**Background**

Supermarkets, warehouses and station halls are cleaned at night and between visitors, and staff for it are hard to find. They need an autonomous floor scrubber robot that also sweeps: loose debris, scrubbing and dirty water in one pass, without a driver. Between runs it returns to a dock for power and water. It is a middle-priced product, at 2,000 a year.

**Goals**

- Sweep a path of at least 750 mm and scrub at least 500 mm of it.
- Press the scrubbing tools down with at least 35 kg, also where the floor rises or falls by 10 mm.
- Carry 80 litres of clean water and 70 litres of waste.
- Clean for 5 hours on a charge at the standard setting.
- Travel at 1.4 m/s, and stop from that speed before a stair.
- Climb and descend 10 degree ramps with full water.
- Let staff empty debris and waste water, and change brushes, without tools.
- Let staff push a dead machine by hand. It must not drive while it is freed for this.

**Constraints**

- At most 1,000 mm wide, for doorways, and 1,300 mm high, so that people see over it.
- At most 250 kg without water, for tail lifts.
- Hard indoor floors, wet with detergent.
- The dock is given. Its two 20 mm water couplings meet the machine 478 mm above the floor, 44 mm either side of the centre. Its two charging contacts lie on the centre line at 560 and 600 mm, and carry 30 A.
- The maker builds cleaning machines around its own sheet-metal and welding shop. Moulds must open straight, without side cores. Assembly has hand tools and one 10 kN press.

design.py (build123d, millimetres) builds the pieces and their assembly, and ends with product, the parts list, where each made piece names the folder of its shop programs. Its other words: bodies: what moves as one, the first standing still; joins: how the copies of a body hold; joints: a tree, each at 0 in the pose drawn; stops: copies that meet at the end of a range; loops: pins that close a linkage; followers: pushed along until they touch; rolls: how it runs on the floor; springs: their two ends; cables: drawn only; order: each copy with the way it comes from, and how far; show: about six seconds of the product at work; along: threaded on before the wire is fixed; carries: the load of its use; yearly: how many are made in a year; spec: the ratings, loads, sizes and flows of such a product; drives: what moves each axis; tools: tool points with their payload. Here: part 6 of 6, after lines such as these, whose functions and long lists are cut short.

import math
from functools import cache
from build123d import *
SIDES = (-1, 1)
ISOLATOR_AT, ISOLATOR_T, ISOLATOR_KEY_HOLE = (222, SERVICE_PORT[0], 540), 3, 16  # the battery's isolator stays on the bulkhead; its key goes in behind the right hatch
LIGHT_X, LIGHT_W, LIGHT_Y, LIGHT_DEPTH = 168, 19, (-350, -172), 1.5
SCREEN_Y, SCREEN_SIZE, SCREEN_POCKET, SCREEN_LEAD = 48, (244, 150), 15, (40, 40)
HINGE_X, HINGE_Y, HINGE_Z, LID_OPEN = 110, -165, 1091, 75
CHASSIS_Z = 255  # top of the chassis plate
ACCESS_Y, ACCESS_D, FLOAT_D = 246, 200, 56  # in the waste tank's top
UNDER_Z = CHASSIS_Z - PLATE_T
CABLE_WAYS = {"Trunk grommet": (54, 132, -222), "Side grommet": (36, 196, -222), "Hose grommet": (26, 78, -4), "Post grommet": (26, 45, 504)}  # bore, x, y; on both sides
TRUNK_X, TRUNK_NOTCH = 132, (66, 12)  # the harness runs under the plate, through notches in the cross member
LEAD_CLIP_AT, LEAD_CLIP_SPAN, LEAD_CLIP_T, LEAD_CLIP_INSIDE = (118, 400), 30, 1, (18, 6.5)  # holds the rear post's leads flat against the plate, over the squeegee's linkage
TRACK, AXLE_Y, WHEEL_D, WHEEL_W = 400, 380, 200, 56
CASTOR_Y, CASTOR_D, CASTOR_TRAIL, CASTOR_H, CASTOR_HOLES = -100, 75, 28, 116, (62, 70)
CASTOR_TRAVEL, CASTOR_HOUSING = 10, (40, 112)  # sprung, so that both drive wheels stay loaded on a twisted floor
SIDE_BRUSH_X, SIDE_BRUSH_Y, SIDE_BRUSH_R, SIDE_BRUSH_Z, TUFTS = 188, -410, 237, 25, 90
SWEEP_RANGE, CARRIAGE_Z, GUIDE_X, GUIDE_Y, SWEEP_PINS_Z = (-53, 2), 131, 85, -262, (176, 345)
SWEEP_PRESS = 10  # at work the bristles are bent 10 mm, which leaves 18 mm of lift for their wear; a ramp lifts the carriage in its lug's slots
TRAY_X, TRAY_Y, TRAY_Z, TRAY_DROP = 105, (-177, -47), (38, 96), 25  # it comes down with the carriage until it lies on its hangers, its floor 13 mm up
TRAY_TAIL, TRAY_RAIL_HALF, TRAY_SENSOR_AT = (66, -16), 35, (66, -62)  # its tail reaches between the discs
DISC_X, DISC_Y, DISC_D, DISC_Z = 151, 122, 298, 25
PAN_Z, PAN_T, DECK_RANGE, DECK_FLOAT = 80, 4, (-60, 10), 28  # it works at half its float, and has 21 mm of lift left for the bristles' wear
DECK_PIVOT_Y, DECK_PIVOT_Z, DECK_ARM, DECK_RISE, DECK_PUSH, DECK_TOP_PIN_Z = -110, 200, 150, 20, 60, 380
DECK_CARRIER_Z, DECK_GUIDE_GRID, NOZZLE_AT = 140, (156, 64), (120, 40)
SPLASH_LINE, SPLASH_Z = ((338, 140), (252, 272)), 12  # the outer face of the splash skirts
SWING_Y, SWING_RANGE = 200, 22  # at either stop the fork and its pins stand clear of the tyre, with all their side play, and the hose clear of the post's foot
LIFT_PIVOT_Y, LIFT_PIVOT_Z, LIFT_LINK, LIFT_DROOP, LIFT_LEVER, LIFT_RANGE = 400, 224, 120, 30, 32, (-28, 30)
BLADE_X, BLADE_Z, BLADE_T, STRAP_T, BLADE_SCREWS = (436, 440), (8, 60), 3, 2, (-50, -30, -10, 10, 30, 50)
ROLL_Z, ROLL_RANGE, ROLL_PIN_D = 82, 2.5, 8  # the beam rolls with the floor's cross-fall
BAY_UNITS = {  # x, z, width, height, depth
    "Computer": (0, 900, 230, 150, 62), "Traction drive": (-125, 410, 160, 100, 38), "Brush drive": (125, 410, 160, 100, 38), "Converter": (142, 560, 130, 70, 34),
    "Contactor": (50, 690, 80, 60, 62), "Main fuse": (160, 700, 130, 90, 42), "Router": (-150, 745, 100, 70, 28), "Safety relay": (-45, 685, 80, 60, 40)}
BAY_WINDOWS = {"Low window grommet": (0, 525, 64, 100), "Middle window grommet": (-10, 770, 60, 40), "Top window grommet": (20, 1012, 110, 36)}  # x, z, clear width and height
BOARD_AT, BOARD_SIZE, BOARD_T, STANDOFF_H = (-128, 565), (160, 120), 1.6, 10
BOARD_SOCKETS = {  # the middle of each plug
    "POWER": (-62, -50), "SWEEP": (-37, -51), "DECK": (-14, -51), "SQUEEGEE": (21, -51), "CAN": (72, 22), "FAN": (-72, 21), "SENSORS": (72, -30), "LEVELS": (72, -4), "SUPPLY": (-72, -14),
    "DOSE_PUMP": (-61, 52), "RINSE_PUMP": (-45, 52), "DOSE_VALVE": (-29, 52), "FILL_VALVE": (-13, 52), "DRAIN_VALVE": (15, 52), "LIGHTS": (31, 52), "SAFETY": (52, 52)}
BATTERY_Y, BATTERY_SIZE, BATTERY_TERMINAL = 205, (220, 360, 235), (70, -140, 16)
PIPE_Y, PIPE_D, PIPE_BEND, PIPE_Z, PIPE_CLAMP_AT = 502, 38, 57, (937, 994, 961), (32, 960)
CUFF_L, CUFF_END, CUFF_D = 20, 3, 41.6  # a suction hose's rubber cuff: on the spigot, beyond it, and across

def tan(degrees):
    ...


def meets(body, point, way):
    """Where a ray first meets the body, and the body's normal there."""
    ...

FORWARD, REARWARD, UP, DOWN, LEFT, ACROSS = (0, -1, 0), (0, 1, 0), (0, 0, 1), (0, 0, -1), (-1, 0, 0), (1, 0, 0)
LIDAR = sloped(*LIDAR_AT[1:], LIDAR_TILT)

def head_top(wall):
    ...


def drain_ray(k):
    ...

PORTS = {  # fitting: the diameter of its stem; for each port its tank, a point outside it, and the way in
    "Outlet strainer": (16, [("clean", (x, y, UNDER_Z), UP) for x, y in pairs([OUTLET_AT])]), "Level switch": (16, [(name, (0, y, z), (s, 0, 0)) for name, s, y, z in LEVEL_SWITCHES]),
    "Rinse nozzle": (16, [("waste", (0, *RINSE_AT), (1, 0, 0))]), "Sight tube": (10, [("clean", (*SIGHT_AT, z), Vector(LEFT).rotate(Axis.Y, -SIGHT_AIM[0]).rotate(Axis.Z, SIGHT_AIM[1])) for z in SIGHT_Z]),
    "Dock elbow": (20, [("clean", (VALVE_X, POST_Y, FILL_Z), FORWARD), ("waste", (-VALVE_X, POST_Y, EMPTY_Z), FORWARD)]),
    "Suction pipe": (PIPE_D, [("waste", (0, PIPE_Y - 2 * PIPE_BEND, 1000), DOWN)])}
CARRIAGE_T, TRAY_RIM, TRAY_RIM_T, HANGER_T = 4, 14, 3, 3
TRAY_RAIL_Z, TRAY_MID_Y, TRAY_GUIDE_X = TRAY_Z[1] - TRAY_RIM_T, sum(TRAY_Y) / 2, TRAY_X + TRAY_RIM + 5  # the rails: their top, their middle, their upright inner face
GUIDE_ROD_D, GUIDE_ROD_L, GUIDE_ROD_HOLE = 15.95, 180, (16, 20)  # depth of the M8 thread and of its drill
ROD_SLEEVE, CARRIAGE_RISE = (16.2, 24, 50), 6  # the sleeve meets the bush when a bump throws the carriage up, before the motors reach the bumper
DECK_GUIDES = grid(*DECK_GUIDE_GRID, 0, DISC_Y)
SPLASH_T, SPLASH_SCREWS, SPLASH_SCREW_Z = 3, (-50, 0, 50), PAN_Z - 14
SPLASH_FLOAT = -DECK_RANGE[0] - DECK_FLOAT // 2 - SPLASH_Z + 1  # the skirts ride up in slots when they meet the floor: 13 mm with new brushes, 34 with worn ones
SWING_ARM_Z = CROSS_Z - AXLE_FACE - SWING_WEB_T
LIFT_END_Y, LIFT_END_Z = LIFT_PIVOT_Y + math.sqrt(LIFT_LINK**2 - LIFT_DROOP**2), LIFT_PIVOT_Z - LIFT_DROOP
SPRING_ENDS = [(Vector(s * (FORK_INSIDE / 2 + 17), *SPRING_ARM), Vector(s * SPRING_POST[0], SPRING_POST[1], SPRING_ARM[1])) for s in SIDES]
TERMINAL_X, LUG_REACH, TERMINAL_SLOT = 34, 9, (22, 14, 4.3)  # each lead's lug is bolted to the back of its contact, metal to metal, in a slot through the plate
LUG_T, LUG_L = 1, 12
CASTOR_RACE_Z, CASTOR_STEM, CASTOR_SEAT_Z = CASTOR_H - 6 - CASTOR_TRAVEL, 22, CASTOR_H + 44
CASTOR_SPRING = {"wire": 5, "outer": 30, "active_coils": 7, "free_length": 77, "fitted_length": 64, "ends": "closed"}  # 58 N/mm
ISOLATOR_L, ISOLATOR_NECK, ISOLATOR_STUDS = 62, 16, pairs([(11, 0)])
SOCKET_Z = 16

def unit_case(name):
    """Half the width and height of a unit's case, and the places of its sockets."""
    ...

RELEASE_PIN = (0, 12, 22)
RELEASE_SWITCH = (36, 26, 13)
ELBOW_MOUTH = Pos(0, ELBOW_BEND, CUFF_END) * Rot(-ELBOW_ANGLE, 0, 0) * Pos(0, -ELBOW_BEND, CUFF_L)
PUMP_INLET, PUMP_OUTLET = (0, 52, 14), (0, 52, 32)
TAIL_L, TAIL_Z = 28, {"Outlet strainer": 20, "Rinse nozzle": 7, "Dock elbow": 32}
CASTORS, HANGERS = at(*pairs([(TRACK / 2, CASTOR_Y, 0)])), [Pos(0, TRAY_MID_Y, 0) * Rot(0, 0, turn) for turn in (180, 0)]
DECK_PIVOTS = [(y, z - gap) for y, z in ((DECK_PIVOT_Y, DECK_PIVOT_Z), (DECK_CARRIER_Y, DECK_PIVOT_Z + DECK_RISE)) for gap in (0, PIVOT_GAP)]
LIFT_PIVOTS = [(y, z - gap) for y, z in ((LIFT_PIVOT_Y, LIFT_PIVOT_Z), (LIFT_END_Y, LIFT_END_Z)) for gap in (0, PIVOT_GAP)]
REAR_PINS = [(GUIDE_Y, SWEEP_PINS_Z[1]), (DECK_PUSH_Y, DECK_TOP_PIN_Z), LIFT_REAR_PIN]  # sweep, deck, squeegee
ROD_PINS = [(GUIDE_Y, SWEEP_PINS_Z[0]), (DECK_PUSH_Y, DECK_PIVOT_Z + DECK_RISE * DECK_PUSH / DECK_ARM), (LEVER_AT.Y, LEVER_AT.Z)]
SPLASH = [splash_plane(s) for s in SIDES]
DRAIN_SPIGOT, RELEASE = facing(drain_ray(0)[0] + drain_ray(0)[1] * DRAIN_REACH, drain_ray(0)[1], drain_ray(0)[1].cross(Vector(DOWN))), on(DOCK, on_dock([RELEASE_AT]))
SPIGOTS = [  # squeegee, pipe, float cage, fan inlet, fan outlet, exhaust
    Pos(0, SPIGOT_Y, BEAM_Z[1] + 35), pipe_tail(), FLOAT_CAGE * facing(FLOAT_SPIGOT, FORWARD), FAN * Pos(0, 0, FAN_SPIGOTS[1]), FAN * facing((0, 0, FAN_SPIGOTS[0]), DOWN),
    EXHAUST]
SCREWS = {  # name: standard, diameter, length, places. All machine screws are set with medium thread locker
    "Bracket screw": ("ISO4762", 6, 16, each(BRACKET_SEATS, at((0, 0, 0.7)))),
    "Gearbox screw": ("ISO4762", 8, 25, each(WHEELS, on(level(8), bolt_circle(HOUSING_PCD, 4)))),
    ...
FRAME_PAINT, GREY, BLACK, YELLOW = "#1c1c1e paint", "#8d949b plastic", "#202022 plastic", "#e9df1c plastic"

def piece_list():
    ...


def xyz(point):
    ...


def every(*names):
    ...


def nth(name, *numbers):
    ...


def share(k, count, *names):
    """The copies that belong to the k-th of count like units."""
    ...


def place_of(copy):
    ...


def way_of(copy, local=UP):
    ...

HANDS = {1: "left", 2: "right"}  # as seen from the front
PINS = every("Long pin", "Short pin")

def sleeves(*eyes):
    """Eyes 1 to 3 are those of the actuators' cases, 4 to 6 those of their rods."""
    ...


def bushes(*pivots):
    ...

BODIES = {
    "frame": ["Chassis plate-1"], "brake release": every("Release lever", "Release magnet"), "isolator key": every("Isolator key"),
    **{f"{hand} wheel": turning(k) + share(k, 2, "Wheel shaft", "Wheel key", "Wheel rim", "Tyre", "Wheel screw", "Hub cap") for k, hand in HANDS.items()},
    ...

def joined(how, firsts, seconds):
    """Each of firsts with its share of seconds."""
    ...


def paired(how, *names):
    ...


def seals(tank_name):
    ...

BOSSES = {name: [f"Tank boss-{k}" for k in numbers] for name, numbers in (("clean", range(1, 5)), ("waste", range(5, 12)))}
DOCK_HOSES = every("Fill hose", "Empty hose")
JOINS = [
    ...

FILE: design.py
    *paired("weld", ("Side rail", "Nose tube"), ("Side rail", "Cross member"), ("Weld nut", "Cross member"), ("Nose bracket", "Nose tube"), ("Castor foot", "Castor post"), ("Isolator plate", "Bulkhead"), ("Upright right", "Bulkhead"),
            ("Upright left", "Bulkhead"), ("Sweep lug", "Sweep carriage"), ("Deck fork", "Deck carrier"), ("Swing cheek", "Swing web"), ("Fork bridge", "Squeegee fork"), ("Roll lug", "Squeegee plate"), ("Support lug", "Squeegee plate"),
            ("Post foot", "Rear post"), ("Post cap", "Rear post"), ("Handlebar", "Rear post"), ("Filler neck", "Clean tank"), ("Drain spigot", "Waste tank")),
    *paired("press", ("Bearing outer ring", "Bearing housing"), ("Bearing inner ring", "Axle"), ("Shaft seal", "Bearing housing"), ("Wheel key", "Wheel shaft"), ("Grip", "Handlebar"), ("Hub cap", "Wheel rim"),
            ("Filler cap", "Filler neck"), ("Nozzle seal", "Deck pan"), ("Basket seal", "Debris basket"), ("Basket seal", "Suction pipe"), ("Float cage seal", "Tank cap"), ("Air filter", "Float cage"),
            ("Silencer", "Exhaust stub"), ("Bracket dowel", "Chassis plate"), ("Stop sleeve", "Deck guide"), *((f"{name} seal", name) for name in (*PORTS, "Nozzle", "Float cage"))),
    *joined("press", every("Pin sleeve"), every("Lift actuator", "Squeegee actuator", "Lift actuator rod", "Squeegee actuator rod")),
    *joined("press", every("Brush key"), every("Side brush shaft", "Disc shaft")), *joined("press", bushes(1, 3, 2, 4, 5, 7, 6, 8), every("Deck arm", "Upper link", "Lower link")),
    *joined("press", every("Hose cuff"), every("Squeegee beam", "Float cage", "Fan", "Fan", "Exhaust stub")), *paired("press", ("Elbow cuff", "Suction pipe")),
    *joined("press", seals("clean"), every("Clean tank")), *joined("press", seals("waste"), every("Waste tank")),
    *joined("weld", BOSSES["clean"], every("Clean tank")), *joined("weld", BOSSES["waste"], every("Waste tank")),
    *joined("snap", every("Pin clip"), PINS), *paired("snap", ("Circlip", "Axle"), ("Roll clip", "Roll pin"), ("Roller clip", "Roller stud"), ("Pipe clamp", "Suction pipe"), ("Lead grommet", "Rear post")),
    *joined("snap", every(*CABLE_WAYS), every("Chassis plate")), *joined("snap", every(*BAY_WINDOWS), every("Bulkhead")),
    *paired("clamp", ("Drain clamp", "Drain hose"), ("Drain hose", "Drain spigot"), ("Silencer clamp", "Silencer")), *joined("clamp", every("Cuff clamp"), ["Hose cuff-1", "Elbow cuff-1"]),
    *joined("clamp", every("Dock hose clamp"), DOCK_HOSES), *joined("clamp", DOCK_HOSES, every("Dock elbow")), *joined("clamp", DOCK_HOSES, every("Dock valve")),
    *paired("rests", ("Cap gasket", "Waste tank")),
    *paired("glue", ("Hatch strike", "Lower shell"), ("Light bar", "Visor"), ("LED strip", "Light bar"), ("Pod camera", "Camera pod"), ("Screen", "Lid"), ("Tray lip", "Tray"), ("Release magnet", "Release lever"),
            ("Cap gasket", "Tank cap"), ("Hub magnet", "Brush hub"), ("Battery pad", "Battery strap")),
    *joined("glue", every("Hatch magnet"), every("Hatch left", "Hatch right")),
    *joined("magnet", every("Hub magnet"), every("Side brush ring", "Disc brush ring"))]


def joint(name, kind, parent, child, point, axis, **more):
    return {"name": name, "type": kind, "on": parent, "moves": child, "at": xyz(point), "axis": xyz(axis), **more}


def hinge(body, parent, copy, **more):
    """The body turns about the z axis of one of the copies."""
    return joint(body, "hinge", parent, body, place_of(copy).position, way_of(copy), **more)


def pivot(body, parent, pin, **more):
    return joint(body, "hinge", parent, body, (0, *pin), ACROSS, **more)


def strokes(k, centre, length, droop, lifts):
    """The travel of the k-th actuator that raises the end of a link by each of lifts."""
    rear, head, centre = (Vector(0, *p) for p in (REAR_PINS[k], ROD_PINS[k], centre))
    turns = [math.degrees(math.asin((lift - droop) / length) + math.asin(droop / length)) for lift in lifts]
    return sorted(round((centre + (head - centre).rotate(Axis.X, turn) - rear).length - (head - rear).length, 1) for turn in turns)


DECK_STROKE, LIFT_STROKE = strokes(1, DECK_PIVOTS[0], DECK_ARM, -DECK_RISE, DECK_RANGE), strokes(2, LIFT_PIVOTS[0], LIFT_LINK, LIFT_DROOP, LIFT_RANGE)
JOINTS = [
    *(one for k, hand in HANDS.items() for one in (
        pivot(f"{hand} wheel", "frame", (AXLE_Y, WHEEL_D / 2), at=xyz((SIDES[k - 1] * TRACK / 2, AXLE_Y, WHEEL_D / 2))),
        joint(f"{hand} castor spring", "slide", "frame", f"{hand} castor plunger", (SIDES[k - 1] * TRACK / 2, CASTOR_Y, CASTOR_H), UP, range=[0, CASTOR_TRAVEL]),
        hinge(f"{hand} castor", f"{hand} castor plunger", f"Castor fork-{k}"), hinge(f"{hand} castor wheel", f"{hand} castor", f"Castor wheel-{k}"))),
    pivot("sweep actuator", "frame", REAR_PINS[0]), joint("sweep lift", "slide", "sweep actuator", "sweep rod", (0, *ROD_PINS[0]), UP, range=list(SWEEP_RANGE)),
    joint("sweep carriage", "slide", "frame", "sweep carriage", (GUIDE_X, GUIDE_Y, UNDER_Z), UP, range=[SWEEP_RANGE[0], CARRIAGE_RISE]),
    joint("tray", "slide", "sweep carriage", "tray", (0, TRAY_MID_Y, TRAY_RAIL_Z), UP, range=[0, 2 - SWEEP_RANGE[0] - TRAY_DROP], lifts_off=True),
    *(hinge(f"{hand} side brush", "sweep carriage", f"Side brush shaft-{k}") for k, hand in HANDS.items()),
    pivot("deck actuator", "frame", REAR_PINS[1]), joint("deck lift", "slide", "deck actuator", "deck rod", (0, *ROD_PINS[1]), DOWN, range=DECK_STROKE),
    pivot("upper deck arm", "frame", DECK_PIVOTS[0]), pivot("lower deck arm", "frame", DECK_PIVOTS[1]), pivot("deck carrier", "upper deck arm", DECK_PIVOTS[2]),
    joint("deck float", "slide", "deck carrier", "deck", (0, DISC_Y, DECK_CARRIER_Z), UP, range=[0, DECK_FLOAT]),
    *(hinge(f"{hand} disc", "deck", f"Disc shaft-{k}") for k, hand in HANDS.items()),

    *(joint(f"{hand} splash skirt", "slide", "deck", f"{hand} splash skirt", SPLASH[k - 1].from_local_coords((0, SPLASH_SCREW_Z)), UP, range=[0, SPLASH_FLOAT], holds_by="load") for k, hand in HANDS.items()),  # the floor lifts them
    joint("squeegee swing", "hinge", "frame", "swing arm", (0, SWING_Y, SWING_ARM_Z), UP, range=[-SWING_RANGE, SWING_RANGE]),
    pivot("squeegee actuator", "swing arm", REAR_PINS[2]), joint("squeegee lift", "slide", "squeegee actuator", "squeegee rod", (0, *ROD_PINS[2]), way_of("Squeegee actuator-1"), range=LIFT_STROKE),
    pivot("upper link", "swing arm", LIFT_PIVOTS[0]), pivot("lower link", "swing arm", LIFT_PIVOTS[1]), pivot("squeegee fork", "upper link", LIFT_PIVOTS[2]),
    joint("squeegee roll", "hinge", "squeegee fork", "squeegee", (0, LIFT_END_Y, ROLL_Z), REARWARD, range=[-ROLL_RANGE, ROLL_RANGE], holds_by="load", after={"squeegee lift": LIFT_STROKE[1]}),  # the floor levels it
    joint("brake release", "hinge", "frame", "brake release", (RELEASE[0] * Pos(*RELEASE_PIN)).position, ACROSS, range=[0, 75], holds_by=["Release base-1", "Release lever-1"]),
    joint("isolator key", "slide", "frame", "isolator key", ISOLATOR_AT, ACROSS, range=[0, 40], loose=True, after={"right hatch": 60}),
    *(hinge(f"{hand} roller", "squeegee", f"Guide roller-{k}") for k, hand in HANDS.items()), hinge("support wheel", "squeegee", "Support wheel-1"),
    pivot("lid", "frame", (HINGE_Y, HINGE_Z), range=[0, LID_OPEN], holds_by=["Hinge foot-1", "Hinge arm-1"]),
    *(joint(f"{hand} hatch", "slide", "frame", f"{hand} hatch", place_of(f"Hatch magnet-{2 * k}").position, (SIDES[k - 1], 0, 0), range=[0, 60], loose=True) for k, hand in HANDS.items())]
LOOPS = [{"between": [first, second], "at": xyz((0, *pin)), "axis": list(ACROSS)} for first, second, pin in (
    ("deck rod", "upper deck arm", ROD_PINS[1]), ("lower deck arm", "deck carrier", DECK_PIVOTS[3]), ("squeegee rod", "upper link", ROD_PINS[2]), ("lower link", "squeegee fork", LIFT_PIVOTS[3]))]
LOOPS += [{"between": ["sweep carriage", "sweep rod"], "type": "slot", "at": xyz((0, *ROD_PINS[0])), "axis": list(ACROSS), "along": list(UP)}]
FOLLOWERS = [  # their weight keeps the carriage on the actuator's pin, and the tray on the carriage's rails until it reaches its hangers
    {"joint": "sweep carriage", "between": ["Sweep lug-1", "Short pin-1"], "toward": -1}, {"joint": "tray", "between": ["Tray-1", "Tray hanger-1"], "toward": -1}]


def drive(name, fixed, moving, k, rated, peak, speed, brake):
    return {"joint": name, "by": [f"{fixed}-{k}", f"{moving}-{k}"], "rated": rated, "peak": peak, "speed": speed, "brake": brake}


DRIVES = [
    *(one for k, hand in HANDS.items() for one in (
        drive(f"{hand} wheel", "Wheel gearbox", "Wheel shaft", k, 32, 70, 804, True), drive(f"{hand} side brush", "Side brush motor", "Side brush shaft", k, 3.2, 7, 720, False),
        drive(f"{hand} disc", "Disc motor", "Disc shaft", k, 12, 24, 1200, False))),
    # The actuators have no brake: their screws lock themselves
    drive("sweep lift", "Lift actuator", "Lift actuator rod", 1, 1500, 1800, 6, True), drive("deck lift", "Lift actuator", "Lift actuator rod", 2, 1500, 1800, 6, True),
    drive("squeegee lift", "Squeegee actuator", "Squeegee actuator rod", 1, 1500, 1800, 6, True)]


# ---------------------------------------------------------------- order of assembly


def put(copies, way=None, travel=0):
    return [{"put": copies, **({"from": xyz(way), "travel": travel} if way else {})}]


def one_by_one(copies, way, travel):
    return [step for copy in copies for step in put([copy], way, travel)]


def along(copies, local=UP, travel=None):
    """Each copy comes along an axis of its own; those that come the same way go in one step."""
    steps = {}
    for copy in copies:
        name = copy.rpartition("-")[0]
        steps.setdefault((tuple(xyz(way_of(copy, local))), travel or SCREWS[name][2] + 5), []).append(copy)
    return [step for (way, far), group in steps.items() for step in put(group, way, far)]


def screwed(*names):
    return [step for name in names for step in along(every(name))]


def group(name, steps, way, travel):
    """Built on the bench, and then put in."""
    return [{"group": name, "steps": steps}, *put([f"@{name}"], way, travel)]


def pinning(*numbers):
    """The pin from the right, and its clip."""
    steps = []
    for k in numbers:
        steps += [{"put": [PINS[k - 1]], "path": [[90, 0, 0], [0, -82, 0], [0, 0, -240]]}] if k in (3, 4) else put([PINS[k - 1]], ACROSS, 90)
        steps += along(nth("Pin clip", k), LEFT, 14)
    return steps


def actuator(k, travel):
    """With the sleeves pressed into both its eyes."""
    pair = share(k, 2, "Lift actuator", "Lift actuator rod") if k < 3 else every("Squeegee actuator", "Squeegee actuator rod")
    return group(f"actuator {k}", put(pair) + along(sleeves(k, k + 3), UP, 15), UP, travel)


def bossing(name):
    return along(BOSSES[name] + [copy.replace("boss", "insert") for copy in BOSSES[name]], DOWN, 30)


def spindle(k):
    """No press works through the balls: a tube in the empty inner seat backs the outer bearing's inner ring for the axle.
    The inner bearing follows under a flat sleeve on both its rings, with the axle and the housing on a stepped anvil."""
    out = way_of(f"Axle-{k}")
    inner, outer = (nth("Bearing inner ring", n) + nth("Bearing outer ring", n) for n in (2 * k - 1, 2 * k))
    steps = put(nth("Bearing housing", k)) + put(outer, out, 40) + put(nth("Shaft seal", k), out, 20) + put(nth("Axle", k), out, 60)
    return steps + put(inner, -out, 40) + put(nth("Circlip", k), -out, 15)


def wheel_drive(k):
    out, motor = way_of(f"Axle-{k}"), share(k, 2, "Wheel gearbox", "Wheel motor", "Wheel brake", "Wheel encoder", "Wheel shaft")
    steps = put(motor) + along(nth("Wheel key", k), ACROSS, 15) + put(nth("Wheel bracket", k), out, 70) + group(f"spindle {k}", spindle(k), out, 80) + along(share(k, 2, "Gearbox screw"))
    return group(f"wheel drive {k}", steps, DOWN, 220) + put(share(k, 2, "Lock washer"), DOWN, 20) + along(share(k, 2, "Bracket screw")) + put(share(k, 2, "Wheel rim", "Tyre"), out, 80) + along(share(k, 2, "Wheel screw")) + along(nth("Hub cap", k), UP, 15)


def brush_drives(motor, shaft, screw, first):
    steps = [step for k in HANDS for step in group(f"{motor.lower()} {k}", put(share(k, 2, motor, shaft)) + along(nth("Brush key", first + k), ACROSS, 15), UP, 50)] + screwed(screw)
    for k in (first + 1, first + 2):
        steps += group(f"hub {k}", put(nth("Brush hub", k)) + put(share(k, 4, "Hub magnet", "Lug screw"), DOWN, 20), DOWN, 30)
    return steps + [step for name in ("Hub washer", "Hub screw") for step in put(nth(name, first + 1, first + 2), DOWN, 30)]


def bushed(copy, *pivots):
    return put([copy]) + along(bushes(*pivots), UP, 15)


def order():
    chassis = put(every("Chassis plate")) + put(every("Side rail"), DOWN, 150) + put(every("Nose tube"), DOWN, 150) + put(every("Nose bracket"), FORWARD, 30)
    chassis += group("cross member", put(every("Cross member")) + put(every("Weld nut"), UP, 40), DOWN, 150) + [step for name in ("Castor post", "Castor foot", "Deck hanger") for step in put(every(name), DOWN, 150)]
    chassis += put(every("Deck stand", "Sweep stand", "Battery stop"), UP, 20) + put(every("Exhaust stub"), DOWN, 200) + put(["Skirt rail-1"], LEFT, 20) + put(["Skirt rail-2"], ACROSS, 20)
    chassis += put(every(*CABLE_WAYS) + ["Hose cuff-5"], UP, 30) + put(every("Bracket dowel", "Swing stop", "Pump", "Dose valve", "Tray sensor"), DOWN, 200)
    chassis += screwed("Swing stop screw", "Pump screw", "Valve screw", "Tray sensor screw") + along(every("Drop sensor"), DOWN, 30) + screwed("Sensor screw")
    chassis += put(every("Cable saddle", "Lead clip"), DOWN, 160) + put(every("Saddle screw"), DOWN, 160) + along(every("Bumper switch"), DOWN, 20) + screwed("Switch screw") + along(nth("Buffer", 1, 2, 3, 4), UP, 20) + screwed("Nose buffer screw")
    chassis += [{"group": "silencer", "steps": put(every("Silencer")) + put(every("Silencer clamp"), FORWARD, 20)}, {"put": ["@silencer"], "path": [[0, 30, 0], [0, 0, -160]]}]
    wheels = [step for k in HANDS for step in wheel_drive(k) + put(share(k, 2, "Castor plate", "Castor plunger", "Castor spring", "Castor fork", "Castor wheel"), DOWN, 240)] + screwed("Castor screw")

    lift = put(every("Swing web")) + put(every("Swing cheek"), UP, 20) + actuator(3, 80) + group("upper link", bushed("Upper link-1", 5, 7), REARWARD, 80) + pinning(5)
    lift += pinning(11, 14) + group("lower link", bushed("Lower link-1", 6, 8), REARWARD, 80) + pinning(6) + along(every("Arm anchor"), UP, 15)
    eye = group("eye bolt", put(every("Pitch bolt")) + put(["Pitch nut-1"], UP, 30), DOWN, 60) + put(["Pitch nut-2"], UP, 20)
    holder = put(every("Squeegee plate")) + put(every("Roll lug"), UP, 20) + put(every("Support lug"), DOWN, 20) + group("support wheel", put(every("Support wheel")) + put(every("Support sleeve"), ACROSS, 30), DOWN, 50)
    holder += screwed("Support screw") + put(every("Support nut"), LEFT, 12) + group("squeegee fork", put(every("Squeegee fork")) + put(every("Fork bridge"), FORWARD, 40) + eye, UP, 40)
    holder += put(every("Roll pin"), REARWARD, 70) + along(every("Roll clip"), LEFT, 12)
    beam = put(every("Squeegee beam")) + put(every("Front blade"), FORWARD, 250) + put(every("Rear blade"), REARWARD, 300) + put(every("Front strap"), FORWARD, 250) + put(every("Rear strap"), REARWARD, 300)
    beam += screwed("Blade screw") + along(every("Blade thumb screw"), UP, 15) + put(every("Roller stud"), UP, 20) + put(every("Guide roller"), UP, 50) + along(every("Roller clip"), LEFT, 14) + put(["Hose cuff-1"], UP, 30)
    beam += put(["Cuff clamp-1"], UP, 30)
    squeegee = group("spindle 3", spindle(3), DOWN, 220) + screwed("Spindle screw") + along(every("Chassis anchor"), UP, 15) + group("squeegee lift", lift, DOWN, 240) + screwed("Swing arm screw")
    squeegee += put(every("Swing spring"), DOWN, 200) + group("beam holder", holder, REARWARD, 120) + pinning(7, 8)

    deck = put(every("Deck pan")) + brush_drives("Disc motor", "Disc shaft", "Disc motor screw", 2) + put(every("Nozzle seal"), UP, 20) + put(every("Nozzle"), UP, 20)
    deck += along(every("Skirt spacer"), UP, 20) + along(every("Splash skirt"), UP, 20) + along(every("Splash strap"), UP, 20) + screwed("Splash screw") + put(every("Stop sleeve"), UP, 20) + put(every("Deck spring"), UP, 60)
    deck += group("deck carrier", put(every("Deck carrier")) + put(every("Deck fork"), UP, 20), UP, 60) + put(every("Deck guide"), UP, 80) + put(every("Guide nut"), DOWN, 20)
    upper_arm = bushed("Deck arm-1", 1, 3) + actuator(2, 40) + pinning(13)
    arms = group("upper deck arm", upper_arm, DOWN, 400) + pinning(1, 10) + group("lower deck arm", bushed("Deck arm-2", 2, 4), DOWN, 220) + pinning(2)

    sweep = put(every("Sweep carriage")) + put(every("Sweep lug"), UP, 20) + actuator(1, 40) + pinning(12) + put(every("Guide rod"), UP, 20)
    sweep += screwed("Rod screw") + put(every("Rod sleeve"), UP, GUIDE_ROD_L + 10) + brush_drives("Side brush motor", "Side brush shaft", "Side motor screw", 0)
    sweeping = put(every("Linear bush"), UP, 80) + screwed("Bush screw") + group("sweep carriage", sweep, DOWN, 350) + pinning(9)

    bay = put(every("Battery"), UP, 50) + put(every("Terminal fuse"), UP, 20) + group("battery strap", put(every("Battery strap")) + put(every("Battery pad"), DOWN, 250), UP, 260) + screwed("Battery screw")
    bay += group("bulkhead", put(every("Bulkhead")) + put(every("Upright left", "Upright right", "Isolator plate", *BAY_WINDOWS), FORWARD, 30), UP, 260) + screwed("Bulkhead screw")
    bay += put(every(*BAY_UNITS, "Standoff"), FORWARD, 300) + screwed("Unit screw") + put(every("Control board"), FORWARD, 300) + screwed("Board screw")
    fan = put(every("Fan shelf")) + put(nth("Buffer", 5, 6, 7), UP, 20) + screwed("Fan buffer screw") + put(every("Fan"), UP, 70) + screwed("Fan screw") + along(nth("Hose cuff", 3, 4), UP, 40)
    bay += group("fan", fan, REARWARD, 700) + screwed("Shelf screw")

    scanner = put(every("Scanner plate")) + put(every("Scanner"), DOWN, 20) + screwed("Scanner screw")
    front_end = put(every("Bumper"), UP, 1000) + screwed("Hidden bumper screw") + along(every("Top plate"), UP, 20) + along(every("Bumper screw"), UP, 25)
    front_end += group("scanner", scanner, UP, 850) + screwed("Scanner plate screw")

    outlets = every("Outlet strainer seal")
    clean = put(every("Clean tank")) + bossing("clean") + along([seal for seal in seals("clean") if seal not in outlets], UP, 20) + along(nth("Level switch", 1, 3) + ["Dock elbow-1"], UP, 70)
    clean += put(every("Sight tube"), -PORTS["Sight tube"][1][0][2], 50) + along(every("Filler neck"), UP, 90) + along(every("Filler cap"), UP, 30)
    waste = put(every("Waste tank")) + bossing("waste") + along(every("Drain spigot"), DOWN, 30) + along(seals("waste"), UP, 20) + along(["Rinse nozzle-1", "Level switch-2", "Dock elbow-2"], UP, 70)
    waste += group("suction pipe", put(every("Suction pipe")) + put(every("Pipe clamp"), REARWARD, 40), UP, 220)
    waste += [{"group": "basket", "steps": put(every("Debris basket")) + put(every("Basket seal"), UP, 20)}, {"put": ["@basket"], "path": [[0, 0, -20], [0, ACCESS_Y - PIPE_Y + 2 * PIPE_BEND, 0], [0, 0, 300]]}]
    cap = put(every("Tank cap")) + put(every("Cap gasket"), DOWN, 30) + put(every("Float cage seal"), UP, 20) + put(every("Float cage", "Float ball"), UP, 130) + put(every("Air filter"), DOWN, 110) + put(["Hose cuff-2"], FORWARD, 30)
    waste += group("tank cap", cap, UP, 200) + along(every("Hose clip"), DOWN, 90) + group("drain hose", put(every("Drain hose")) + along(every("Drain clamp"), UP, 30), -drain_ray(0)[1], 90)
    dock = []  # both valves hang on their hoses before the post goes on over their couplings
    for k, hose in enumerate(DOCK_HOSES, 1):
        low, high = share(k, 2, "Dock hose clamp")
        dock += group(f"dock hose {k}", put([hose]) + put([low], DOWN, 20) + put([high], UP, 20), DOWN, 25) + put(nth("Dock valve", k), DOWN, 25)
    tanks = group("tanks", clean + group("waste tank", waste, UP, 300) + dock, REARWARD, 760) + put(every("Tank washer")[:4], FORWARD, 20) + screwed("Tank screw")
    tanks += put(every("Isolator"), LEFT, 25) + put(["Panel nut-4"], ACROSS, 20)
    tanks += put(outlets, DOWN, 260) + put(every("Outlet strainer"), DOWN, 280)

    cameras = put(every("Chest plate")) + put(["Colour camera-3", "Depth camera-2", *every("Floor sensor")], FORWARD, 20) + along(every("Camera screw")[6:14])
    lower = put(every("Lower shell")) + along(every("Hatch strike"), DOWN, 30) + along(every("Charging socket", "Main switch"), UP, 50) + along(nth("Panel nut", 1, 2), DOWN, 40)
    lower += group("chest cameras", cameras, REARWARD, 260) + screwed("Chest plate screw") + one_by_one(every("Main panel", "Chest panel", "Recess liner"), FORWARD, 150) + screwed("Panel screw")
    upper = put(every("Upper shell")) + put(every("Brow panel"), FORWARD, 300) + screwed("Brow screw")
    visor = put(every("Visor")) + put(every("Light bar"), UP, 20) + put(every("LED strip"), DOWN, 20)
    head = put(every("Head bracket")) + along(every("Lidar seat"), UP, 20) + along(every("Lidar"), UP, 20) + screwed("Lidar screw") + put(["Colour camera-1", "Colour camera-2", "Depth camera-1"], FORWARD, 20)
    head += along(every("Camera screw")[:6]) + group("visor", visor, LIDAR.z_dir, 150) + screwed("Visor screw") + [{"put": every("Chin"), "path": [[0, -14, -15], [0, 0, -200]]}] + screwed("Chin screw")
    shells = group("lower shell", lower, FORWARD, 440) + screwed("Lower shell screw") + group("upper shell", upper, FORWARD, 440) + screwed("Upper shell screw")
    shells += group("head", head, FORWARD, 480) + screwed("Head screw")

    pods = [step for k in HANDS for step in group(f"pod {k}", put(nth("Camera pod", k)) + put(nth("Pod camera", k), -way_of(f"Camera pod-{k}"), 40), way_of(f"Camera pod-{k}"), 20)]
    post = put(every("Rear post")) + put(every("Post foot"), DOWN, 20) + put(every("Post cap"), UP, 20) + put(every("Handlebar"), REARWARD, 90) + along(every("Grip"), UP, 110)
    post += put(["Colour camera-4", *every("Release switch", "Lead grommet")], REARWARD, 40) + along(every("Camera screw")[14:]) + screwed("Release switch screw")
    post += group("brake release", put(every("Release base", "Release lever")) + put(every("Release magnet"), FORWARD, 30), REARWARD, 40) + screwed("Release screw")
    plate = put(every("Dock plate"))
    for k in (1, 2):
        contact = put(nth("Dock contact", k)) + along(nth("Terminal screw", k)) + [step for name in ("Cable lug", "Terminal washer", "Terminal nut") for step in put(nth(name, k), FORWARD, 20)]
        plate += group(f"contact {k}", contact, REARWARD, 30)
    lid = put(every("Lid")) + put(every("Stop button"), UP, 60) + put(["Panel nut-3"], DOWN, 50) + put(every("Stop contacts"), DOWN, 30)
    top = group("collar", put(every("Collar")) + pods + screwed("Pod screw"), UP, 270) + put(every("Collar washer"), UP, 80) + screwed("Collar screw") + group("rear post", post, REARWARD, 200)
    top += put(every("Tank washer")[4:], REARWARD, 20) + screwed("Post screw", "Post tank screw", "Clamp screw", "Dock valve screw")
    top += group("dock plate", plate + screwed("Contact screw"), REARWARD, 40) + screwed("Dock screw")
    top += group("elbow cuff", put(every("Elbow cuff")) + along(["Cuff clamp-2"], DOWN, 20), way_of("Elbow cuff-1"), 30)
    top += [step for k in HANDS for step in put(share(k, 2, "Hinge foot", "Hinge arm"), UP, 100)] + screwed("Hinge screw") + group("lid", lid, UP, 100) + screwed("Lid screw") + along(every("Screen"), UP, 60)

    last = put(every("Isolator key"), ACROSS, 50) + [step for k, hand in HANDS.items() for step in put([f"Skirt {hand}-1"], (SIDES[k - 1], 0, 0), 300) + group(
        f"{hand} hatch", put([f"Hatch {hand}-1"]) + along(share(k, 2, "Hatch magnet"), DOWN, 20), (SIDES[k - 1], 0, 0), 130)] + screwed("Skirt screw") + along(every("Skirt latch"), UP, 30)
    # In use the side brushes stay on: with them raised, the tray's handle is pressed down out of its slot and drawn 140 mm forward, which sets the tray down on the floor.
    # There its lid stands under 70 mm high, 40 mm below the brushes' plates, and only the soft outer half of the bristles wipes over it
    tray = put(every("Tray")) + along(every("Tray lip"), UP, 100) + put(every("Tray lid"), UP, 20) + screwed("Tray screw")
    unlatch = {"at": [0, TRAY_MID_Y - TRAY_RAIL_HALF, TRAY_RAIL_Z], "axis": list(ACROSS), "angle": 1.4}
    way_out = [[0, -104, 0], [0, 0, -TRAY_DROP], [0, -36, 0], [0, 0, -5], [0, -420, 0]]  # off the rails, off the hangers, and under the bumper
    last += put(every("Tray hanger"), DOWN, 130) + screwed("Hanger screw") + [{"group": "tray", "steps": tray}, {"put": ["@tray"], "turn": unlatch, "path": way_out}]
    last += group("beam", beam, REARWARD, 300) + put(every("Star knob"), UP, 20)
    last += put(every("Side brush", "Side brush ring"), DOWN, 130) + put(every("Disc brush", "Disc brush ring"), DOWN, 130)
    return chassis + squeegee + wheels + arms + sweeping + bay + front_end + tanks + group("deck", deck, DOWN, 250) + pinning(3, 4) + shells + top + last


# ---------------------------------------------------------------- cables and hoses

BEND = 3.5  # radius, in diameters
TRUNK_Z, RISER_Y = UNDER_Z - 5.5, -226
RED, BLUE, ORANGE, CLEAR, DARK = "#c0281e plastic", "#2850b4 plastic", "#e07818 plastic", "#d8e0e4 plastic", "black rubber"


def end(copy, point, way):
    """Where a lead leaves a copy, and which way; both in the piece's coordinates."""
    return [(place_of(copy) * Pos(*point)).position, way_of(copy, way)]


def socket(name, k, row):
    """The k-th socket of a unit's upper (1) or lower (-1) row."""
    _, h, sockets = unit_case(name)
    return end(f"{name}-1", (sockets[k], row * (h - 2), SOCKET_Z), (0, row, 0))


def plug(name, u=0, v=0):
    return end("Control board-1", (BOARD_SOCKETS[name][0] + u, BOARD_SOCKETS[name][1] + v, BOARD_T), UP)


def cuff(k):
    return end(f"Hose cuff-{k}", (0, 0, CUFF_END), UP)


def trunk(s, lane, y):
    """Forward under the chassis plate from y, to the hole that leads up into the bay."""
    x = s * (TRUNK_X + lane)
    return [(x, y, TRUNK_Z), (x, RISER_Y, TRUNK_Z), (x, RISER_Y, CHASSIS_Z + 30)]


POST_LEADS = {"charge": (44, 513, 5), "valve": (42, 508, -1), "brake": (37, 505, -6)}  # x and y in the post's grommet, and the lane in the clip


def from_post(s, lead):
    """It turns inside the grommet, and lies flat against the plate and in its clip, so that the raised squeegee's linkage swings under it."""
    (x, y, lane), (clip_x, clip_y), z = POST_LEADS[lead], LEAD_CLIP_AT, UNDER_Z - 3.4
    return [(s * x, y, CHASSIS_Z + 45), (s * x, y, z - 0.6), (s * (clip_x + lane), clip_y + 25 + lane / 2, z), (s * (clip_x + lane), clip_y - 45, z)]


def side_brush_loop(s):
    """Slack behind a side brush's motor for the carriage's whole lift; it ends under the grommet."""
    x, rear, low, high = s * SIDE_BRUSH_X, -160, CARRIAGE_Z + CARRIAGE_T + 25, UNDER_Z - 32
    return ["sweep carriage", 10, "frame", (x, rear, low), (x, rear, high), (x, CABLE_WAYS["Side grommet"][2], high)]


def cable(d, finish, first, last, *route, bend=BEND):
    """route: a straight length, corners, a straight length; a body's name says what carries the points after it."""
    corners, bodies, body = [first[0]], [], "frame"
    for item in route:
        if isinstance(item, str):
            body = item
            continue
        point, way = last if bodies else first
        corners.append(Vector(item) if isinstance(item, tuple) else point + way * item)
        bodies.append(body)
    corners.append(last[0])
    through = [(bodies[0], *first)]
    for before, corner, after, here, there in zip(corners, corners[1:], corners[2:], bodies, bodies[1:] + [body]):
        a, b = (corner - before).normalized(), (after - corner).normalized()
        reach = bend * d * tan(a.get_angle(b) / 2)
        through += [(here, corner - a * reach, a), (here, corner + b * reach, b)] if reach > 0.5 else [(here, corner, b)]
    through.append((body, last[0], -last[1]))
    short = [k for k, (a, b) in enumerate(zip(through, through[1:])) if a[0] != b[0] and (a[1] - b[1]).length < bend * d]
    through = [point for k, point in enumerate(through) if k not in short and k - 1 not in short]  # a short span that flexes takes in both its bends
    return {"d": d, "finish": finish, "through": [[name, xyz(point), xyz(way)] for name, point, way in through]}


# Rails, both poles insulated from the frame
#   battery    25.6 V; a 25 mm2 lead (105 C, 170 A) for each pole to the fuse box, and on to the contactor. The plus lead passes the isolator, which makes all of the machine dead
#              an overload opens the 125 A link in the fuse box; the 200 A fuse on the battery's terminal is there only for a short in the lead before it
#              charged at 30 A from the socket or from the dock's contacts, each through a diode that keeps it dead; the key switch turns on the board and the converter
#   drives     25.6 V, 150 A contactor; the safety relay feeds its coil, and watches its mirror contact
#              the stop button and the brake release's switch, two contacts each, open the relay without software, and keep it open; so does the loss of the board's ENABLE line
#              the relay's four contacts: the contactor's coil (all nine drives, fan and water), the traction drive's torque-off input, and the lead of each brake, which falls in whatever the bus does
#              it closes again only on a pulse on the board's RESET line, given from the screen, and never while the brakes are released by hand
#              the bumper's switches open the traction drive's forward-inhibit inputs: the drive brakes, reports it over CAN, and can still back away
#              traction drive (10 mm2, 60 A fuse): both wheel motors, 24 A each and 52 A peak, with their brakes and encoders
#              brush drive (10 mm2, 50 A fuse): both disc motors, 15 A each, and both side brush motors, 3 A each, with their Hall sensors
#              suction fan (2.5 mm2, 25 A fuse), 17 A; its speed comes from the board
#              the board's POWER plug (1.5 mm2, 10 A fuse): three actuators (H bridges, 2.1 A), two pumps and three valves (low-side switches that limit their current)
#   board      25.6 V, 3 A fuse     its SUPPLY plug stays on: controller, lamps, safety relay, drop, floor and tray sensors; inputs for these, the level switches and the actuators' potentiometers
#   12 V       converter, 12.5 A    computer and router; through them lidar and scanner (Ethernet), cameras and screen (USB)
# CAN joins the computer, the board and both drives. Lidar, scanner and floor sensors stop the machine from full speed; the bumper is for creeping, at docks and along walls.
CABLES = [
    # battery, fuse box and charging
    cable(11, RED, end("Terminal fuse-1", (0, -14, 14), FORWARD), end("Isolator-1", (*ISOLATOR_STUDS[1], -ISOLATOR_L), DOWN), 60, (15, -100, 556), (15, -218, 553), 40),
    cable(11, RED, end("Isolator-1", (*ISOLATOR_STUDS[0], -ISOLATOR_L), DOWN), socket("Main fuse", 0, -1), 48, (109, -262, 606), 46),
    cable(11, DARK, end("Battery-1", (-70, -140, 251), UP), socket("Main fuse", 1, -1), 44, (40, 0, 545), (8, -100, 540), (8, -255, 540), (137, -265, 600), 50),
    cable(6, RED, end("Cable lug-2", (-LUG_REACH, 0, LUG_L), UP), socket("Main fuse", 3, -1), 41, (25, 487, 420), (33, 515, 350), *from_post(1, "charge"), *trunk(1, -9, 290), (106, -309, 478), (173, -215, 622), 30),
    cable(6, DARK, end("Cable lug-1", (-LUG_REACH, 0, LUG_L), UP), socket("Main fuse", 4, -1), 41, (-25, 487, 420), (-33, 515, 350), *from_post(-1, "charge"), *trunk(-1, -9, 290), (-113, -306, 412), (179, -240, 623), 29),
    cable(8, ORANGE, end("Charging socket-1", (0, 0, -36), DOWN), socket("Main fuse", 2, 1), 35, (-123, -304, 692), (149, -231, 801), 45),
    cable(5, DARK, end("Main switch-1", (0, 0, -36), DOWN), socket("Main fuse", 4, 1), 22, (191, -250, 640), (191, -215, 765), 24),
    # 24 V to the drives, through the contactor; the safety relay works its coil
    cable(11, RED, socket("Main fuse", 0, 1), socket("Contactor", 1, 1), 39, 77),
    cable(11, DARK, socket("Main fuse", 1, 1), socket("Contactor", 0, 1), 56, 94),
    cable(10, ORANGE, socket("Contactor", 0, -1), socket("Traction drive", 6, 1), 40, (42, -290, 631), (-71, -301, 508), 44),
    cable(10, ORANGE, socket("Contactor", 3, -1), socket("Brush drive", 0, 1), 60, 60),
    cable(6, ORANGE, socket("Contactor", 1, -1), plug("POWER"), 30, (32, -230, 618), (-190, -275, 520), 50),
    cable(7, ORANGE, socket("Contactor", 2, 1), end("Fan-1", (8, -61.5, 78), FORWARD), 28, (55, -232, 740), (13, -200, 757), 30),
    cable(4, RED, socket("Safety relay", 3, -1), socket("Contactor", 2, -1), 20, (-10, -200, 643), (50, -200, 640), 20),
    cable(5, RED, socket("Safety relay", 0, 1), socket("Traction drive", 4, 1), 30, (-84, -225, 732), (-118, -228, 500), 26),
    cable(4, RED, end("Release switch-1", (-RELEASE_SWITCH[0] / 2, 0, 9), LEFT), socket("Safety relay", 2, 1), 15, (33, 496, 700), (34, 492, 1016), (29, 450, 1018), (62, 420, 1018), (62, -120, 1014), (10, -140, 1014), (10, -234, 1014), (-36, -234, 790), 30),
    cable(5, RED, plug("SAFETY"), socket("Safety relay", 0, -1), 30, (-74, -175, 650), 12),
    cable(4, RED, end("Stop contacts-1", (7, -19, -40), FORWARD), socket("Safety relay", 3, 1), "lid", 25, (24, 120, 1092), (24, -60, 1090), "frame", (24, -140, 1090), (24, -140, 1060), (24, -62, 1061), (24, -62, 1020), (26, -228, 1020), (-18, -228, 790), 30),
    # 24 V and 12 V that stay on
    cable(5, RED, socket("Main fuse", 3, 1), plug("SUPPLY"), 30, (130, -264, 772), (-200, -266, 590), 29),
    cable(6, RED, socket("Main fuse", 2, -1), socket("Converter", 3, 1), 30),
    cable(5, BLUE, socket("Converter", 0, 1), socket("Computer", 10, -1), 30, (100, -188, 680), (92, -190, 775), 15),
    cable(4, BLUE, socket("Converter", 0, -1), socket("Router", 3, -1), 20, (101, -275, 516), (-90, -246, 689), 27),
    # wheels: phases, brake and encoder
    cable(8, ORANGE, end("Wheel motor-1", (45, 0, -89), ACROSS), socket("Traction drive", 2, -1), 29, (-141, 305, 110), *trunk(-1, 9, 306), (-132, -215, 315), 36),
    cable(4, DARK, end("Wheel brake-1", (38, 0, -129), ACROSS), socket("Safety relay", 1, -1), 44, (-134, 298, 118), *trunk(-1, 2, 298), (-127, -235, 330), (-74, -220, 640), 20),
    cable(4, GREY, end("Wheel encoder-1", (25, 0, -149), ACROSS), socket("Traction drive", 4, -1), 63, (-129, 292, 121), *trunk(-1, -3, 292), (-111, -222, 325), 40),
    cable(8, ORANGE, end("Wheel motor-2", (-45, 0, -89), LEFT), socket("Traction drive", 5, -1), 29, (141, 305, 110), *trunk(1, 9, 306), (128, -225, 304), (106, -205, 317), (-87, -209, 314), 32),
    cable(4, DARK, end("Wheel brake-2", (-38, 0, -129), LEFT), socket("Safety relay", 2, -1), 44, (134, 297, 120), *trunk(1, 2, 298), (132, -244, 329), (-33, -211, 630), 20),
    cable(4, GREY, end("Wheel encoder-2", (-25, 0, -149), LEFT), socket("Traction drive", 0, -1), 63, (129, 292, 122), *trunk(1, -3, 292), (114, -215, 308), (103, -199, 292), (-181, -194, 289), 68),
    # Bowden cables from the release lever to both brakes
    cable(5, DARK, end("Release base-1", (26, -12, 0), DOWN), end("Wheel brake-1", (9, 42, -129), ACROSS), 22, (-26, 490, 660), (-38, 484, 500), (-41, 484, 420), *from_post(-1, "brake"), (-112, 322, 243), (-133, 331, 125), 46),
    cable(5, DARK, end("Release base-1", (-26, -12, 0), DOWN), end("Wheel brake-2", (-9, 42, -129), LEFT), 23, (23, 478, 645), (34, 484, 494), (40, 483, 405), *from_post(1, "brake"), (112, 314, 243), (111, 312, 142), 50),
    # brushes: phases and Hall sensors in one cable
    cable(8, ORANGE, end("Disc motor-1", (-45, 0, 55), LEFT), socket("Brush drive", 1, -1), "deck", 128, "frame", *trunk(-1, 18, -53), (-122, -252, 373), (79, -224, 325), 25),
    cable(8, ORANGE, end("Disc motor-2", (45, 0, 55), ACROSS), socket("Brush drive", 4, -1), "deck", 129, "frame", *trunk(1, 18, -53), (145, -226, 324), 36),
    cable(6, ORANGE, end("Side brush motor-1", (0, 140, 25), REARWARD), socket("Brush drive", 2, -1), *side_brush_loop(-1), (-188, -222, 300), (-150, -304, 381), (70, -304, 360), (104, -250, 342), 25),
    cable(6, ORANGE, end("Side brush motor-2", (0, 140, 25), REARWARD), socket("Brush drive", 6, -1), *side_brush_loop(1), (188, -222, 320), 34),
    # actuators: motor and potentiometer in one cable
    cable(5, DARK, end("Lift actuator-1", (0, 36, 13), DOWN), plug("SWEEP"), 60, (-165, -225, 480), 45),
    cable(5, DARK, end("Lift actuator-2", (0, 36, 13), DOWN), plug("DECK"), "deck actuator", 24, "frame", (-6, -30, 483), (-10, -232, 486), (-144, -234, 506), 30),
    cable(5, DARK, end("Squeegee actuator-1", (16.5, 22, 27), ACROSS), plug("SQUEEGEE"), "squeegee actuator", 30, (-45, 228, 205), "frame", (-66, 130, 205), (-85, 81, 219), *trunk(-1, -21, 72), (-107, -215, 480), 40),
    # pumps, valves, fan speed and lamps
    cable(4, DARK, end("Pump-1", (0, -36, 24), FORWARD), plug("DOSE_PUMP"), 30, (-275, -130, 198), (-204, -216, 198), (-204, -216, 400), (-189, -235, 610), 36),
    cable(4, DARK, end("Pump-2", (0, -36, 24), FORWARD), plug("RINSE_PUMP"), 30, (275, -130, 198), (205, -216, 199), (197, -216, 400), (-172, -281, 612), 36),
    cable(4, DARK, end("Dose valve-1", (15, 0, 45), ACROSS), plug("DOSE_VALVE"), 30, (-76, 39, 232), (-78, -4, 233), (-83, 0, 407), (-23, -121, 571), (-20, -227, 571), (-157, -207, 615), 22),
    cable(4, DARK, end("Dock valve-1", (0, -48, -15), FORWARD), plug("FILL_VALVE"), 73, *from_post(1, "valve"), *trunk(1, -15, 290), (119, -236, 402), (-133, -278, 604), 37),
    cable(4, DARK, end("Dock valve-2", (0, -48, -15), FORWARD), plug("DRAIN_VALVE"), 73, *from_post(-1, "valve"), *trunk(-1, -15, 290), (-111, -250, 401), (-112, -254, 605), 36),
    cable(3, GREY, end("Fan-1", (-20, -58.7, 78), FORWARD), plug("FAN"), 108, (-196, -202, 664), 23),
    cable(3, DARK, [meets(head_top(LIGHT_DEPTH + 2), (-LIGHT_X, LIGHT_Y[1] - 20, 1200), DOWN)[0], Vector(DOWN)], plug("LIGHTS", -2), 14, (-142, -222, 1060), (-155, -201, 999), (-130, -221, 799), (-99, -210, 650), 26),
    cable(3, DARK, [meets(head_top(LIGHT_DEPTH + 2), (LIGHT_X, LIGHT_Y[1] - 20, 1200), DOWN)[0], Vector(DOWN)], plug("LIGHTS", 2), 14, (142, -209, 1064), (147, -200, 1000), (125, -235, 830), (-95, -220, 660), 26),
    # level switches, drop and floor sensors; each side's two bumper switches lie in series
    cable(4, GREY, end("Level switch-1", (0, 0, 13), UP), plug("LEVELS", 0, -4), 16, (60, -108, 480), (-10, -122, 500), (-20, -195, 520), 26),
    cable(4, GREY, end("Level switch-3", (0, 0, 13), UP), plug("LEVELS"), 40, (-10, -122, 568), (-14, -200, 568), 36),
    cable(4, GREY, end("Level switch-2", (0, 0, 13), UP), plug("LEVELS", 0, 4), 20, (70, -115, 790), (-25, -120, 775), (-25, -215, 775), (-45, -215, 600), 26),

    cable(3, GREY, end("Bumper switch-1", (0, 7, -5), REARWARD), end("Bumper switch-3", (4, 7, -5), REARWARD), 80, 20),
    cable(3, GREY, end("Bumper switch-3", (-4, 7, -5), REARWARD), socket("Traction drive", 1, -1), 14, (-58, -350, 178), (-125, -290, 194), (-130, -244, 230), (-130, -238, 300), 30),
    cable(3, GREY, end("Drop sensor-1", (0, 28, -7), REARWARD), plug("SENSORS", 0, -5), 10, (-60, -440, 148), (-67, -350, 170), (-122, -290, 186), (-138, -240, 230), (-145, -242, 330), (-56, -224, 480), 28),
    cable(3, GREY, end("Bumper switch-2", (0, 7, -5), REARWARD), end("Bumper switch-4", (-4, 7, -5), REARWARD), 80, 20),
    cable(3, GREY, end("Bumper switch-4", (4, 7, -5), REARWARD), socket("Traction drive", 3, -1), 14, (62, -352, 178), (125, -290, 195), (131, -243, 235), (134, -250, 290), (100, -228, 280), (80, -204, 280), (-110, -200, 297), 36),
    cable(3, GREY, end("Drop sensor-2", (0, 28, -7), REARWARD), plug("SENSORS", 0, -1.7), 10, (60, -440, 148), (66, -350, 170), (125, -290, 185), (138, -240, 230), (138, -240, 330), (-36, -225, 500), 36),
    cable(3, GREY, end("Floor sensor-1", (0, 0, 0), DOWN), plug("SENSORS", 0, 1.7), 30, (-70, -290, 540), 52),
    cable(3, GREY, end("Floor sensor-2", (0, 0, 0), DOWN), plug("SENSORS", 0, 5), 30, (-40, -290, 560), 60),
    cable(3, GREY, end("Tray sensor-1", (10, 0, -5.5), ACROSS), plug("SENSORS", 0, 8), 35, *trunk(1, -21, -90), (20, -240, 480), (-40, -230, 543), 40),
    # CAN and Ethernet
    cable(4, BLUE, socket("Computer", 1, -1), plug("CAN"), 40, (-62, -197, 700), 24),
    cable(4, BLUE, socket("Computer", 2, -1), socket("Traction drive", 5, 1), 30, (-70, -243, 739), (-91, -246, 510), 22),
    cable(4, BLUE, socket("Traction drive", 6, -1), socket("Brush drive", 0, -1), 22, 22),
    cable(5, GREY, socket("Computer", 0, -1), socket("Router", 3, 1), 14, 14),
    cable(5, GREY, end("Scanner-1", (0, 24, -18), REARWARD), socket("Router", 0, -1), 25, (52, -395, 245), (52, -385, 330), (-161, -330, 660), 28),
    cable(6, GREY, end("Lidar-1", (0, 0, 0), DOWN), socket("Computer", 3, 1), 35, (-37, -260, 1005), 26),
    # cameras and screen, by USB
    cable(4, DARK, end("Colour camera-1", (0, 0, 0), DOWN), socket("Computer", 0, 1), 14, (-91, -380, 958), (-91, -260, 996), 20),
    cable(4, DARK, end("Colour camera-2", (0, 0, 0), DOWN), socket("Computer", 2, 1), 14, (-55, -380, 958), (-55, -260, 996), 20),
    cable(4, DARK, end("Depth camera-1", (0, 0, 0), DOWN), socket("Computer", 10, 1), 14, (50, -380, 958), (89, -260, 996), 20),
    cable(4, DARK, end("Colour camera-3", (0, 0, 0), DOWN), socket("Computer", 3, -1), 40, 22),
    cable(4, DARK, end("Depth camera-2", (0, 0, 0), DOWN), socket("Computer", 5, -1), 40, 22),
    cable(4, DARK, end("Colour camera-4", (0, 0, 0), DOWN), socket("Computer", 9, 1), 18, (27, 490, 1010), (27, 450, 1012), (62, 420, 1012), (66, -120, 1006), 34),
    cable(3, DARK, end("Pod camera-1", (0, -1, -9), DOWN), socket("Computer", 4, 1), 6, (-294, 58, 929), (-279, 64, 933), (-277, 70, 997), (-55, -93, 1004), (-19, -120, 1004), 32),
    cable(3, DARK, end("Pod camera-2", (0, -1, -9), DOWN), socket("Computer", 8, 1), 6, (296, 60, 925), (282, 59, 931), (272, 64, 1018), (85, -89, 984), (55, -119, 998), 28),
    cable(5, DARK, end("Screen-1", (*SCREEN_LEAD, 0), DOWN), socket("Computer", 7, 1), "lid", 22, (54, -63, 1092), "frame", (41, -144, 1096), (49, -145, 1057), (44, -60, 1063), (41, -62, 1010), 38),
    # water: tank, pump, valve and the two nozzles; tank, pump and rinse nozzle
    cable(12, CLEAR, end("Outlet strainer-1", (0, TAIL_L, TAIL_Z["Outlet strainer"]), REARWARD), end("Pump-1", PUMP_INLET, REARWARD), 25, 25),
    cable(10, CLEAR, end("Pump-1", PUMP_OUTLET, REARWARD), end("Dose valve-1", (36, 7, 22), ACROSS), 38, (-250, 110, 198), (-200, 108, 200), 60),
    cable(10, CLEAR, end("Dose valve-1", (-36, -7, 22), LEFT), end("Nozzle-2", (0, 0, 20), UP), 70, (125, 30, 210), "deck", 30),
    cable(10, CLEAR, end("Dose valve-1", (36, -7, 22), ACROSS), end("Nozzle-1", (0, 0, 20), UP), 70, (-125, 30, 210), "deck", 30),
    cable(12, CLEAR, end("Outlet strainer-2", (0, TAIL_L, TAIL_Z["Outlet strainer"]), REARWARD), end("Pump-2", PUMP_INLET, REARWARD), 25, 25),
    cable(10, CLEAR, end("Pump-2", PUMP_OUTLET, REARWARD), end("Rinse nozzle-1", (0, TAIL_L, TAIL_Z["Rinse nozzle"]), REARWARD), 39, (225, 104, 187), (186, -9, 208), (78, -4, 207), (78, -4, 420), (108, 30, 620), 100),
    # suction: squeegee to waste tank, waste tank to fan, and fan to silencer
    # The squeegee's is a wire-reinforced PU hose that bends at 45 mm. It hangs in a long bow to the right of the dock plate, with slack for the full swing at the lowest lift
    cable(38, DARK, cuff(1), end("Elbow cuff-1", ELBOW_MOUTH.position, ELBOW_MOUTH.z_axis.direction), "squeegee", 80, "frame", (185, 635, 385), 305, bend=4.5),
    cable(38, DARK, cuff(2), cuff(3), 220),
    cable(38, DARK, cuff(4), cuff(5), 100, 100),
]


# ---------------------------------------------------------------- the product

def spinning(turns):
    return {"left side brush": 360 * turns, "right side brush": -360 * turns, "left disc": 600 * turns, "right disc": -600 * turns}


def floating(down):
    return {"deck float": DECK_FLOAT / 2 * down, "left splash skirt": (DISC_Z - SPLASH_Z) * down, "right splash skirt": (DISC_Z - SPLASH_Z) * down}


DECK_AT_WORK, = strokes(1, DECK_PIVOTS[0], DECK_ARM, -DECK_RISE, [-DISC_Z - DECK_FLOAT / 2])
SQUEEGEE_AT_WORK, = strokes(2, LIFT_PIVOTS[0], LIFT_LINK, LIFT_DROOP, [-BLADE_Z[0]])


product = {
    "name": "Autonomous floor sweeper-scrubber",
    "yearly": 2000,
    "pieces": piece_list(),
    "bodies": BODIES,
    "joins": JOINS,
    "joints": JOINTS,
    "loops": LOOPS,
    "followers": FOLLOWERS,
    "drives": DRIVES,
    "stops": [{"joint": "deck float", "at": 0, "between": ["Deck guide-1", "Deck carrier-1"]}, {"joint": "deck float", "at": DECK_FLOAT, "between": ["Stop sleeve-1", "Deck carrier-1"]}]
    + [{"joint": f"{hand} splash skirt", "at": end, "between": [f"Splash skirt-{k}", f"Skirt spacer-{3 * k}"]} for k, hand in HANDS.items() for end in (0, SPLASH_FLOAT)]
    + [{"joint": "tray", "at": 0, "between": ["Tray-1", "Sweep carriage-1"]}, {"joint": "sweep carriage", "at": CARRIAGE_RISE, "between": ["Rod sleeve-1", "Linear bush-1"]}]
    + [{"joint": "squeegee swing", "at": -s * SWING_RANGE, "between": [f"Swing cheek-{k}", f"Swing stop-{k}"]} for k, s in enumerate(SIDES, 1)]
    + [{"joint": "squeegee roll", "at": s * ROLL_RANGE, "between": ["Squeegee plate-1", "Squeegee fork-1"]} for s in SIDES],
    "springs": [{"copy": f"Deck spring-{k + 1}", "from": ["deck", [x, y, PAN_Z + PAN_T]], "to": ["deck carrier", [x, y, DECK_CARRIER_Z]]} for k, (x, y) in enumerate(DECK_GUIDES)]
    + [{"copy": f"Castor spring-{k}", "from": [f"{hand} castor plunger", xyz((CASTORS[k - 1] * Pos(0, 0, CASTOR_SEAT_Z)).position)],
        "to": ["frame", xyz((CASTORS[k - 1] * Pos(0, 0, CASTOR_SEAT_Z + CASTOR_SPRING["fitted_length"])).position)]} for k, hand in HANDS.items()]
    + [{"copy": f"Swing spring-{k + 1}", "from": ["swing arm", xyz(arm)], "to": ["frame", xyz(post)]} for k, (arm, post) in enumerate(SPRING_ENDS)],
    "rolls": {"along": list(FORWARD), "wheels": [[f"{hand} {body}", f"{name}-{k}"] for k, hand in HANDS.items() for body, name in (("wheel", "Tyre"), ("castor wheel", "Castor wheel"))]},
    "tools": [{"on": "Chassis plate-1", "at": [0, BATTERY_Y, CHASSIS_Z], "payload_kg": 80}],  # a full tank of water
    "carries": [{"on": ["Clean tank-1"], "newtons": 800}, {"on": ["Waste tank-1"], "newtons": 700}],
    "cables": CABLES,
    "order": order(),
    "show": [
        {"move": {"sweep lift": -SIDE_BRUSH_Z - SWEEP_PRESS, "deck lift": DECK_AT_WORK, **floating(1), "squeegee lift": SQUEEGEE_AT_WORK, **spinning(0.5)}, "seconds": 1.5},
        {"move": {"roll": 400, "squeegee swing": 14, **spinning(2)}, "seconds": 1.5, "steady": True},
        {"move": {"roll": 800, "squeegee swing": -14, **spinning(3.5)}, "seconds": 1.5, "steady": True},
        {"move": {"roll": 900, "sweep lift": SWEEP_RANGE[1], "deck lift": DECK_STROKE[0], **floating(0), "squeegee lift": LIFT_STROKE[1], "squeegee swing": 0, **spinning(4)}, "seconds": 1.5}],
    # The mean draw at the standard setting: fan at part speed 160 W, discs at 55 kg 490, side brushes 25, wheels 65, electronics and water 110.
    # At full suction it is 1090 W, for 2.8 hours
    "spec": {"size": [2 * BLADE_X[1], None, 1168], "grams": 220000, "volts": 25.6, "watts": 850, "run_hours": 3.6,
             "flows": [{"of": "air", "bar": 0.14, "in": xyz((SPIGOTS[1] * Pos(0, 0, -5)).position), "out": xyz((SPIGOTS[2] * Pos(0, 0, -5)).position), "bore": 20}]},
}
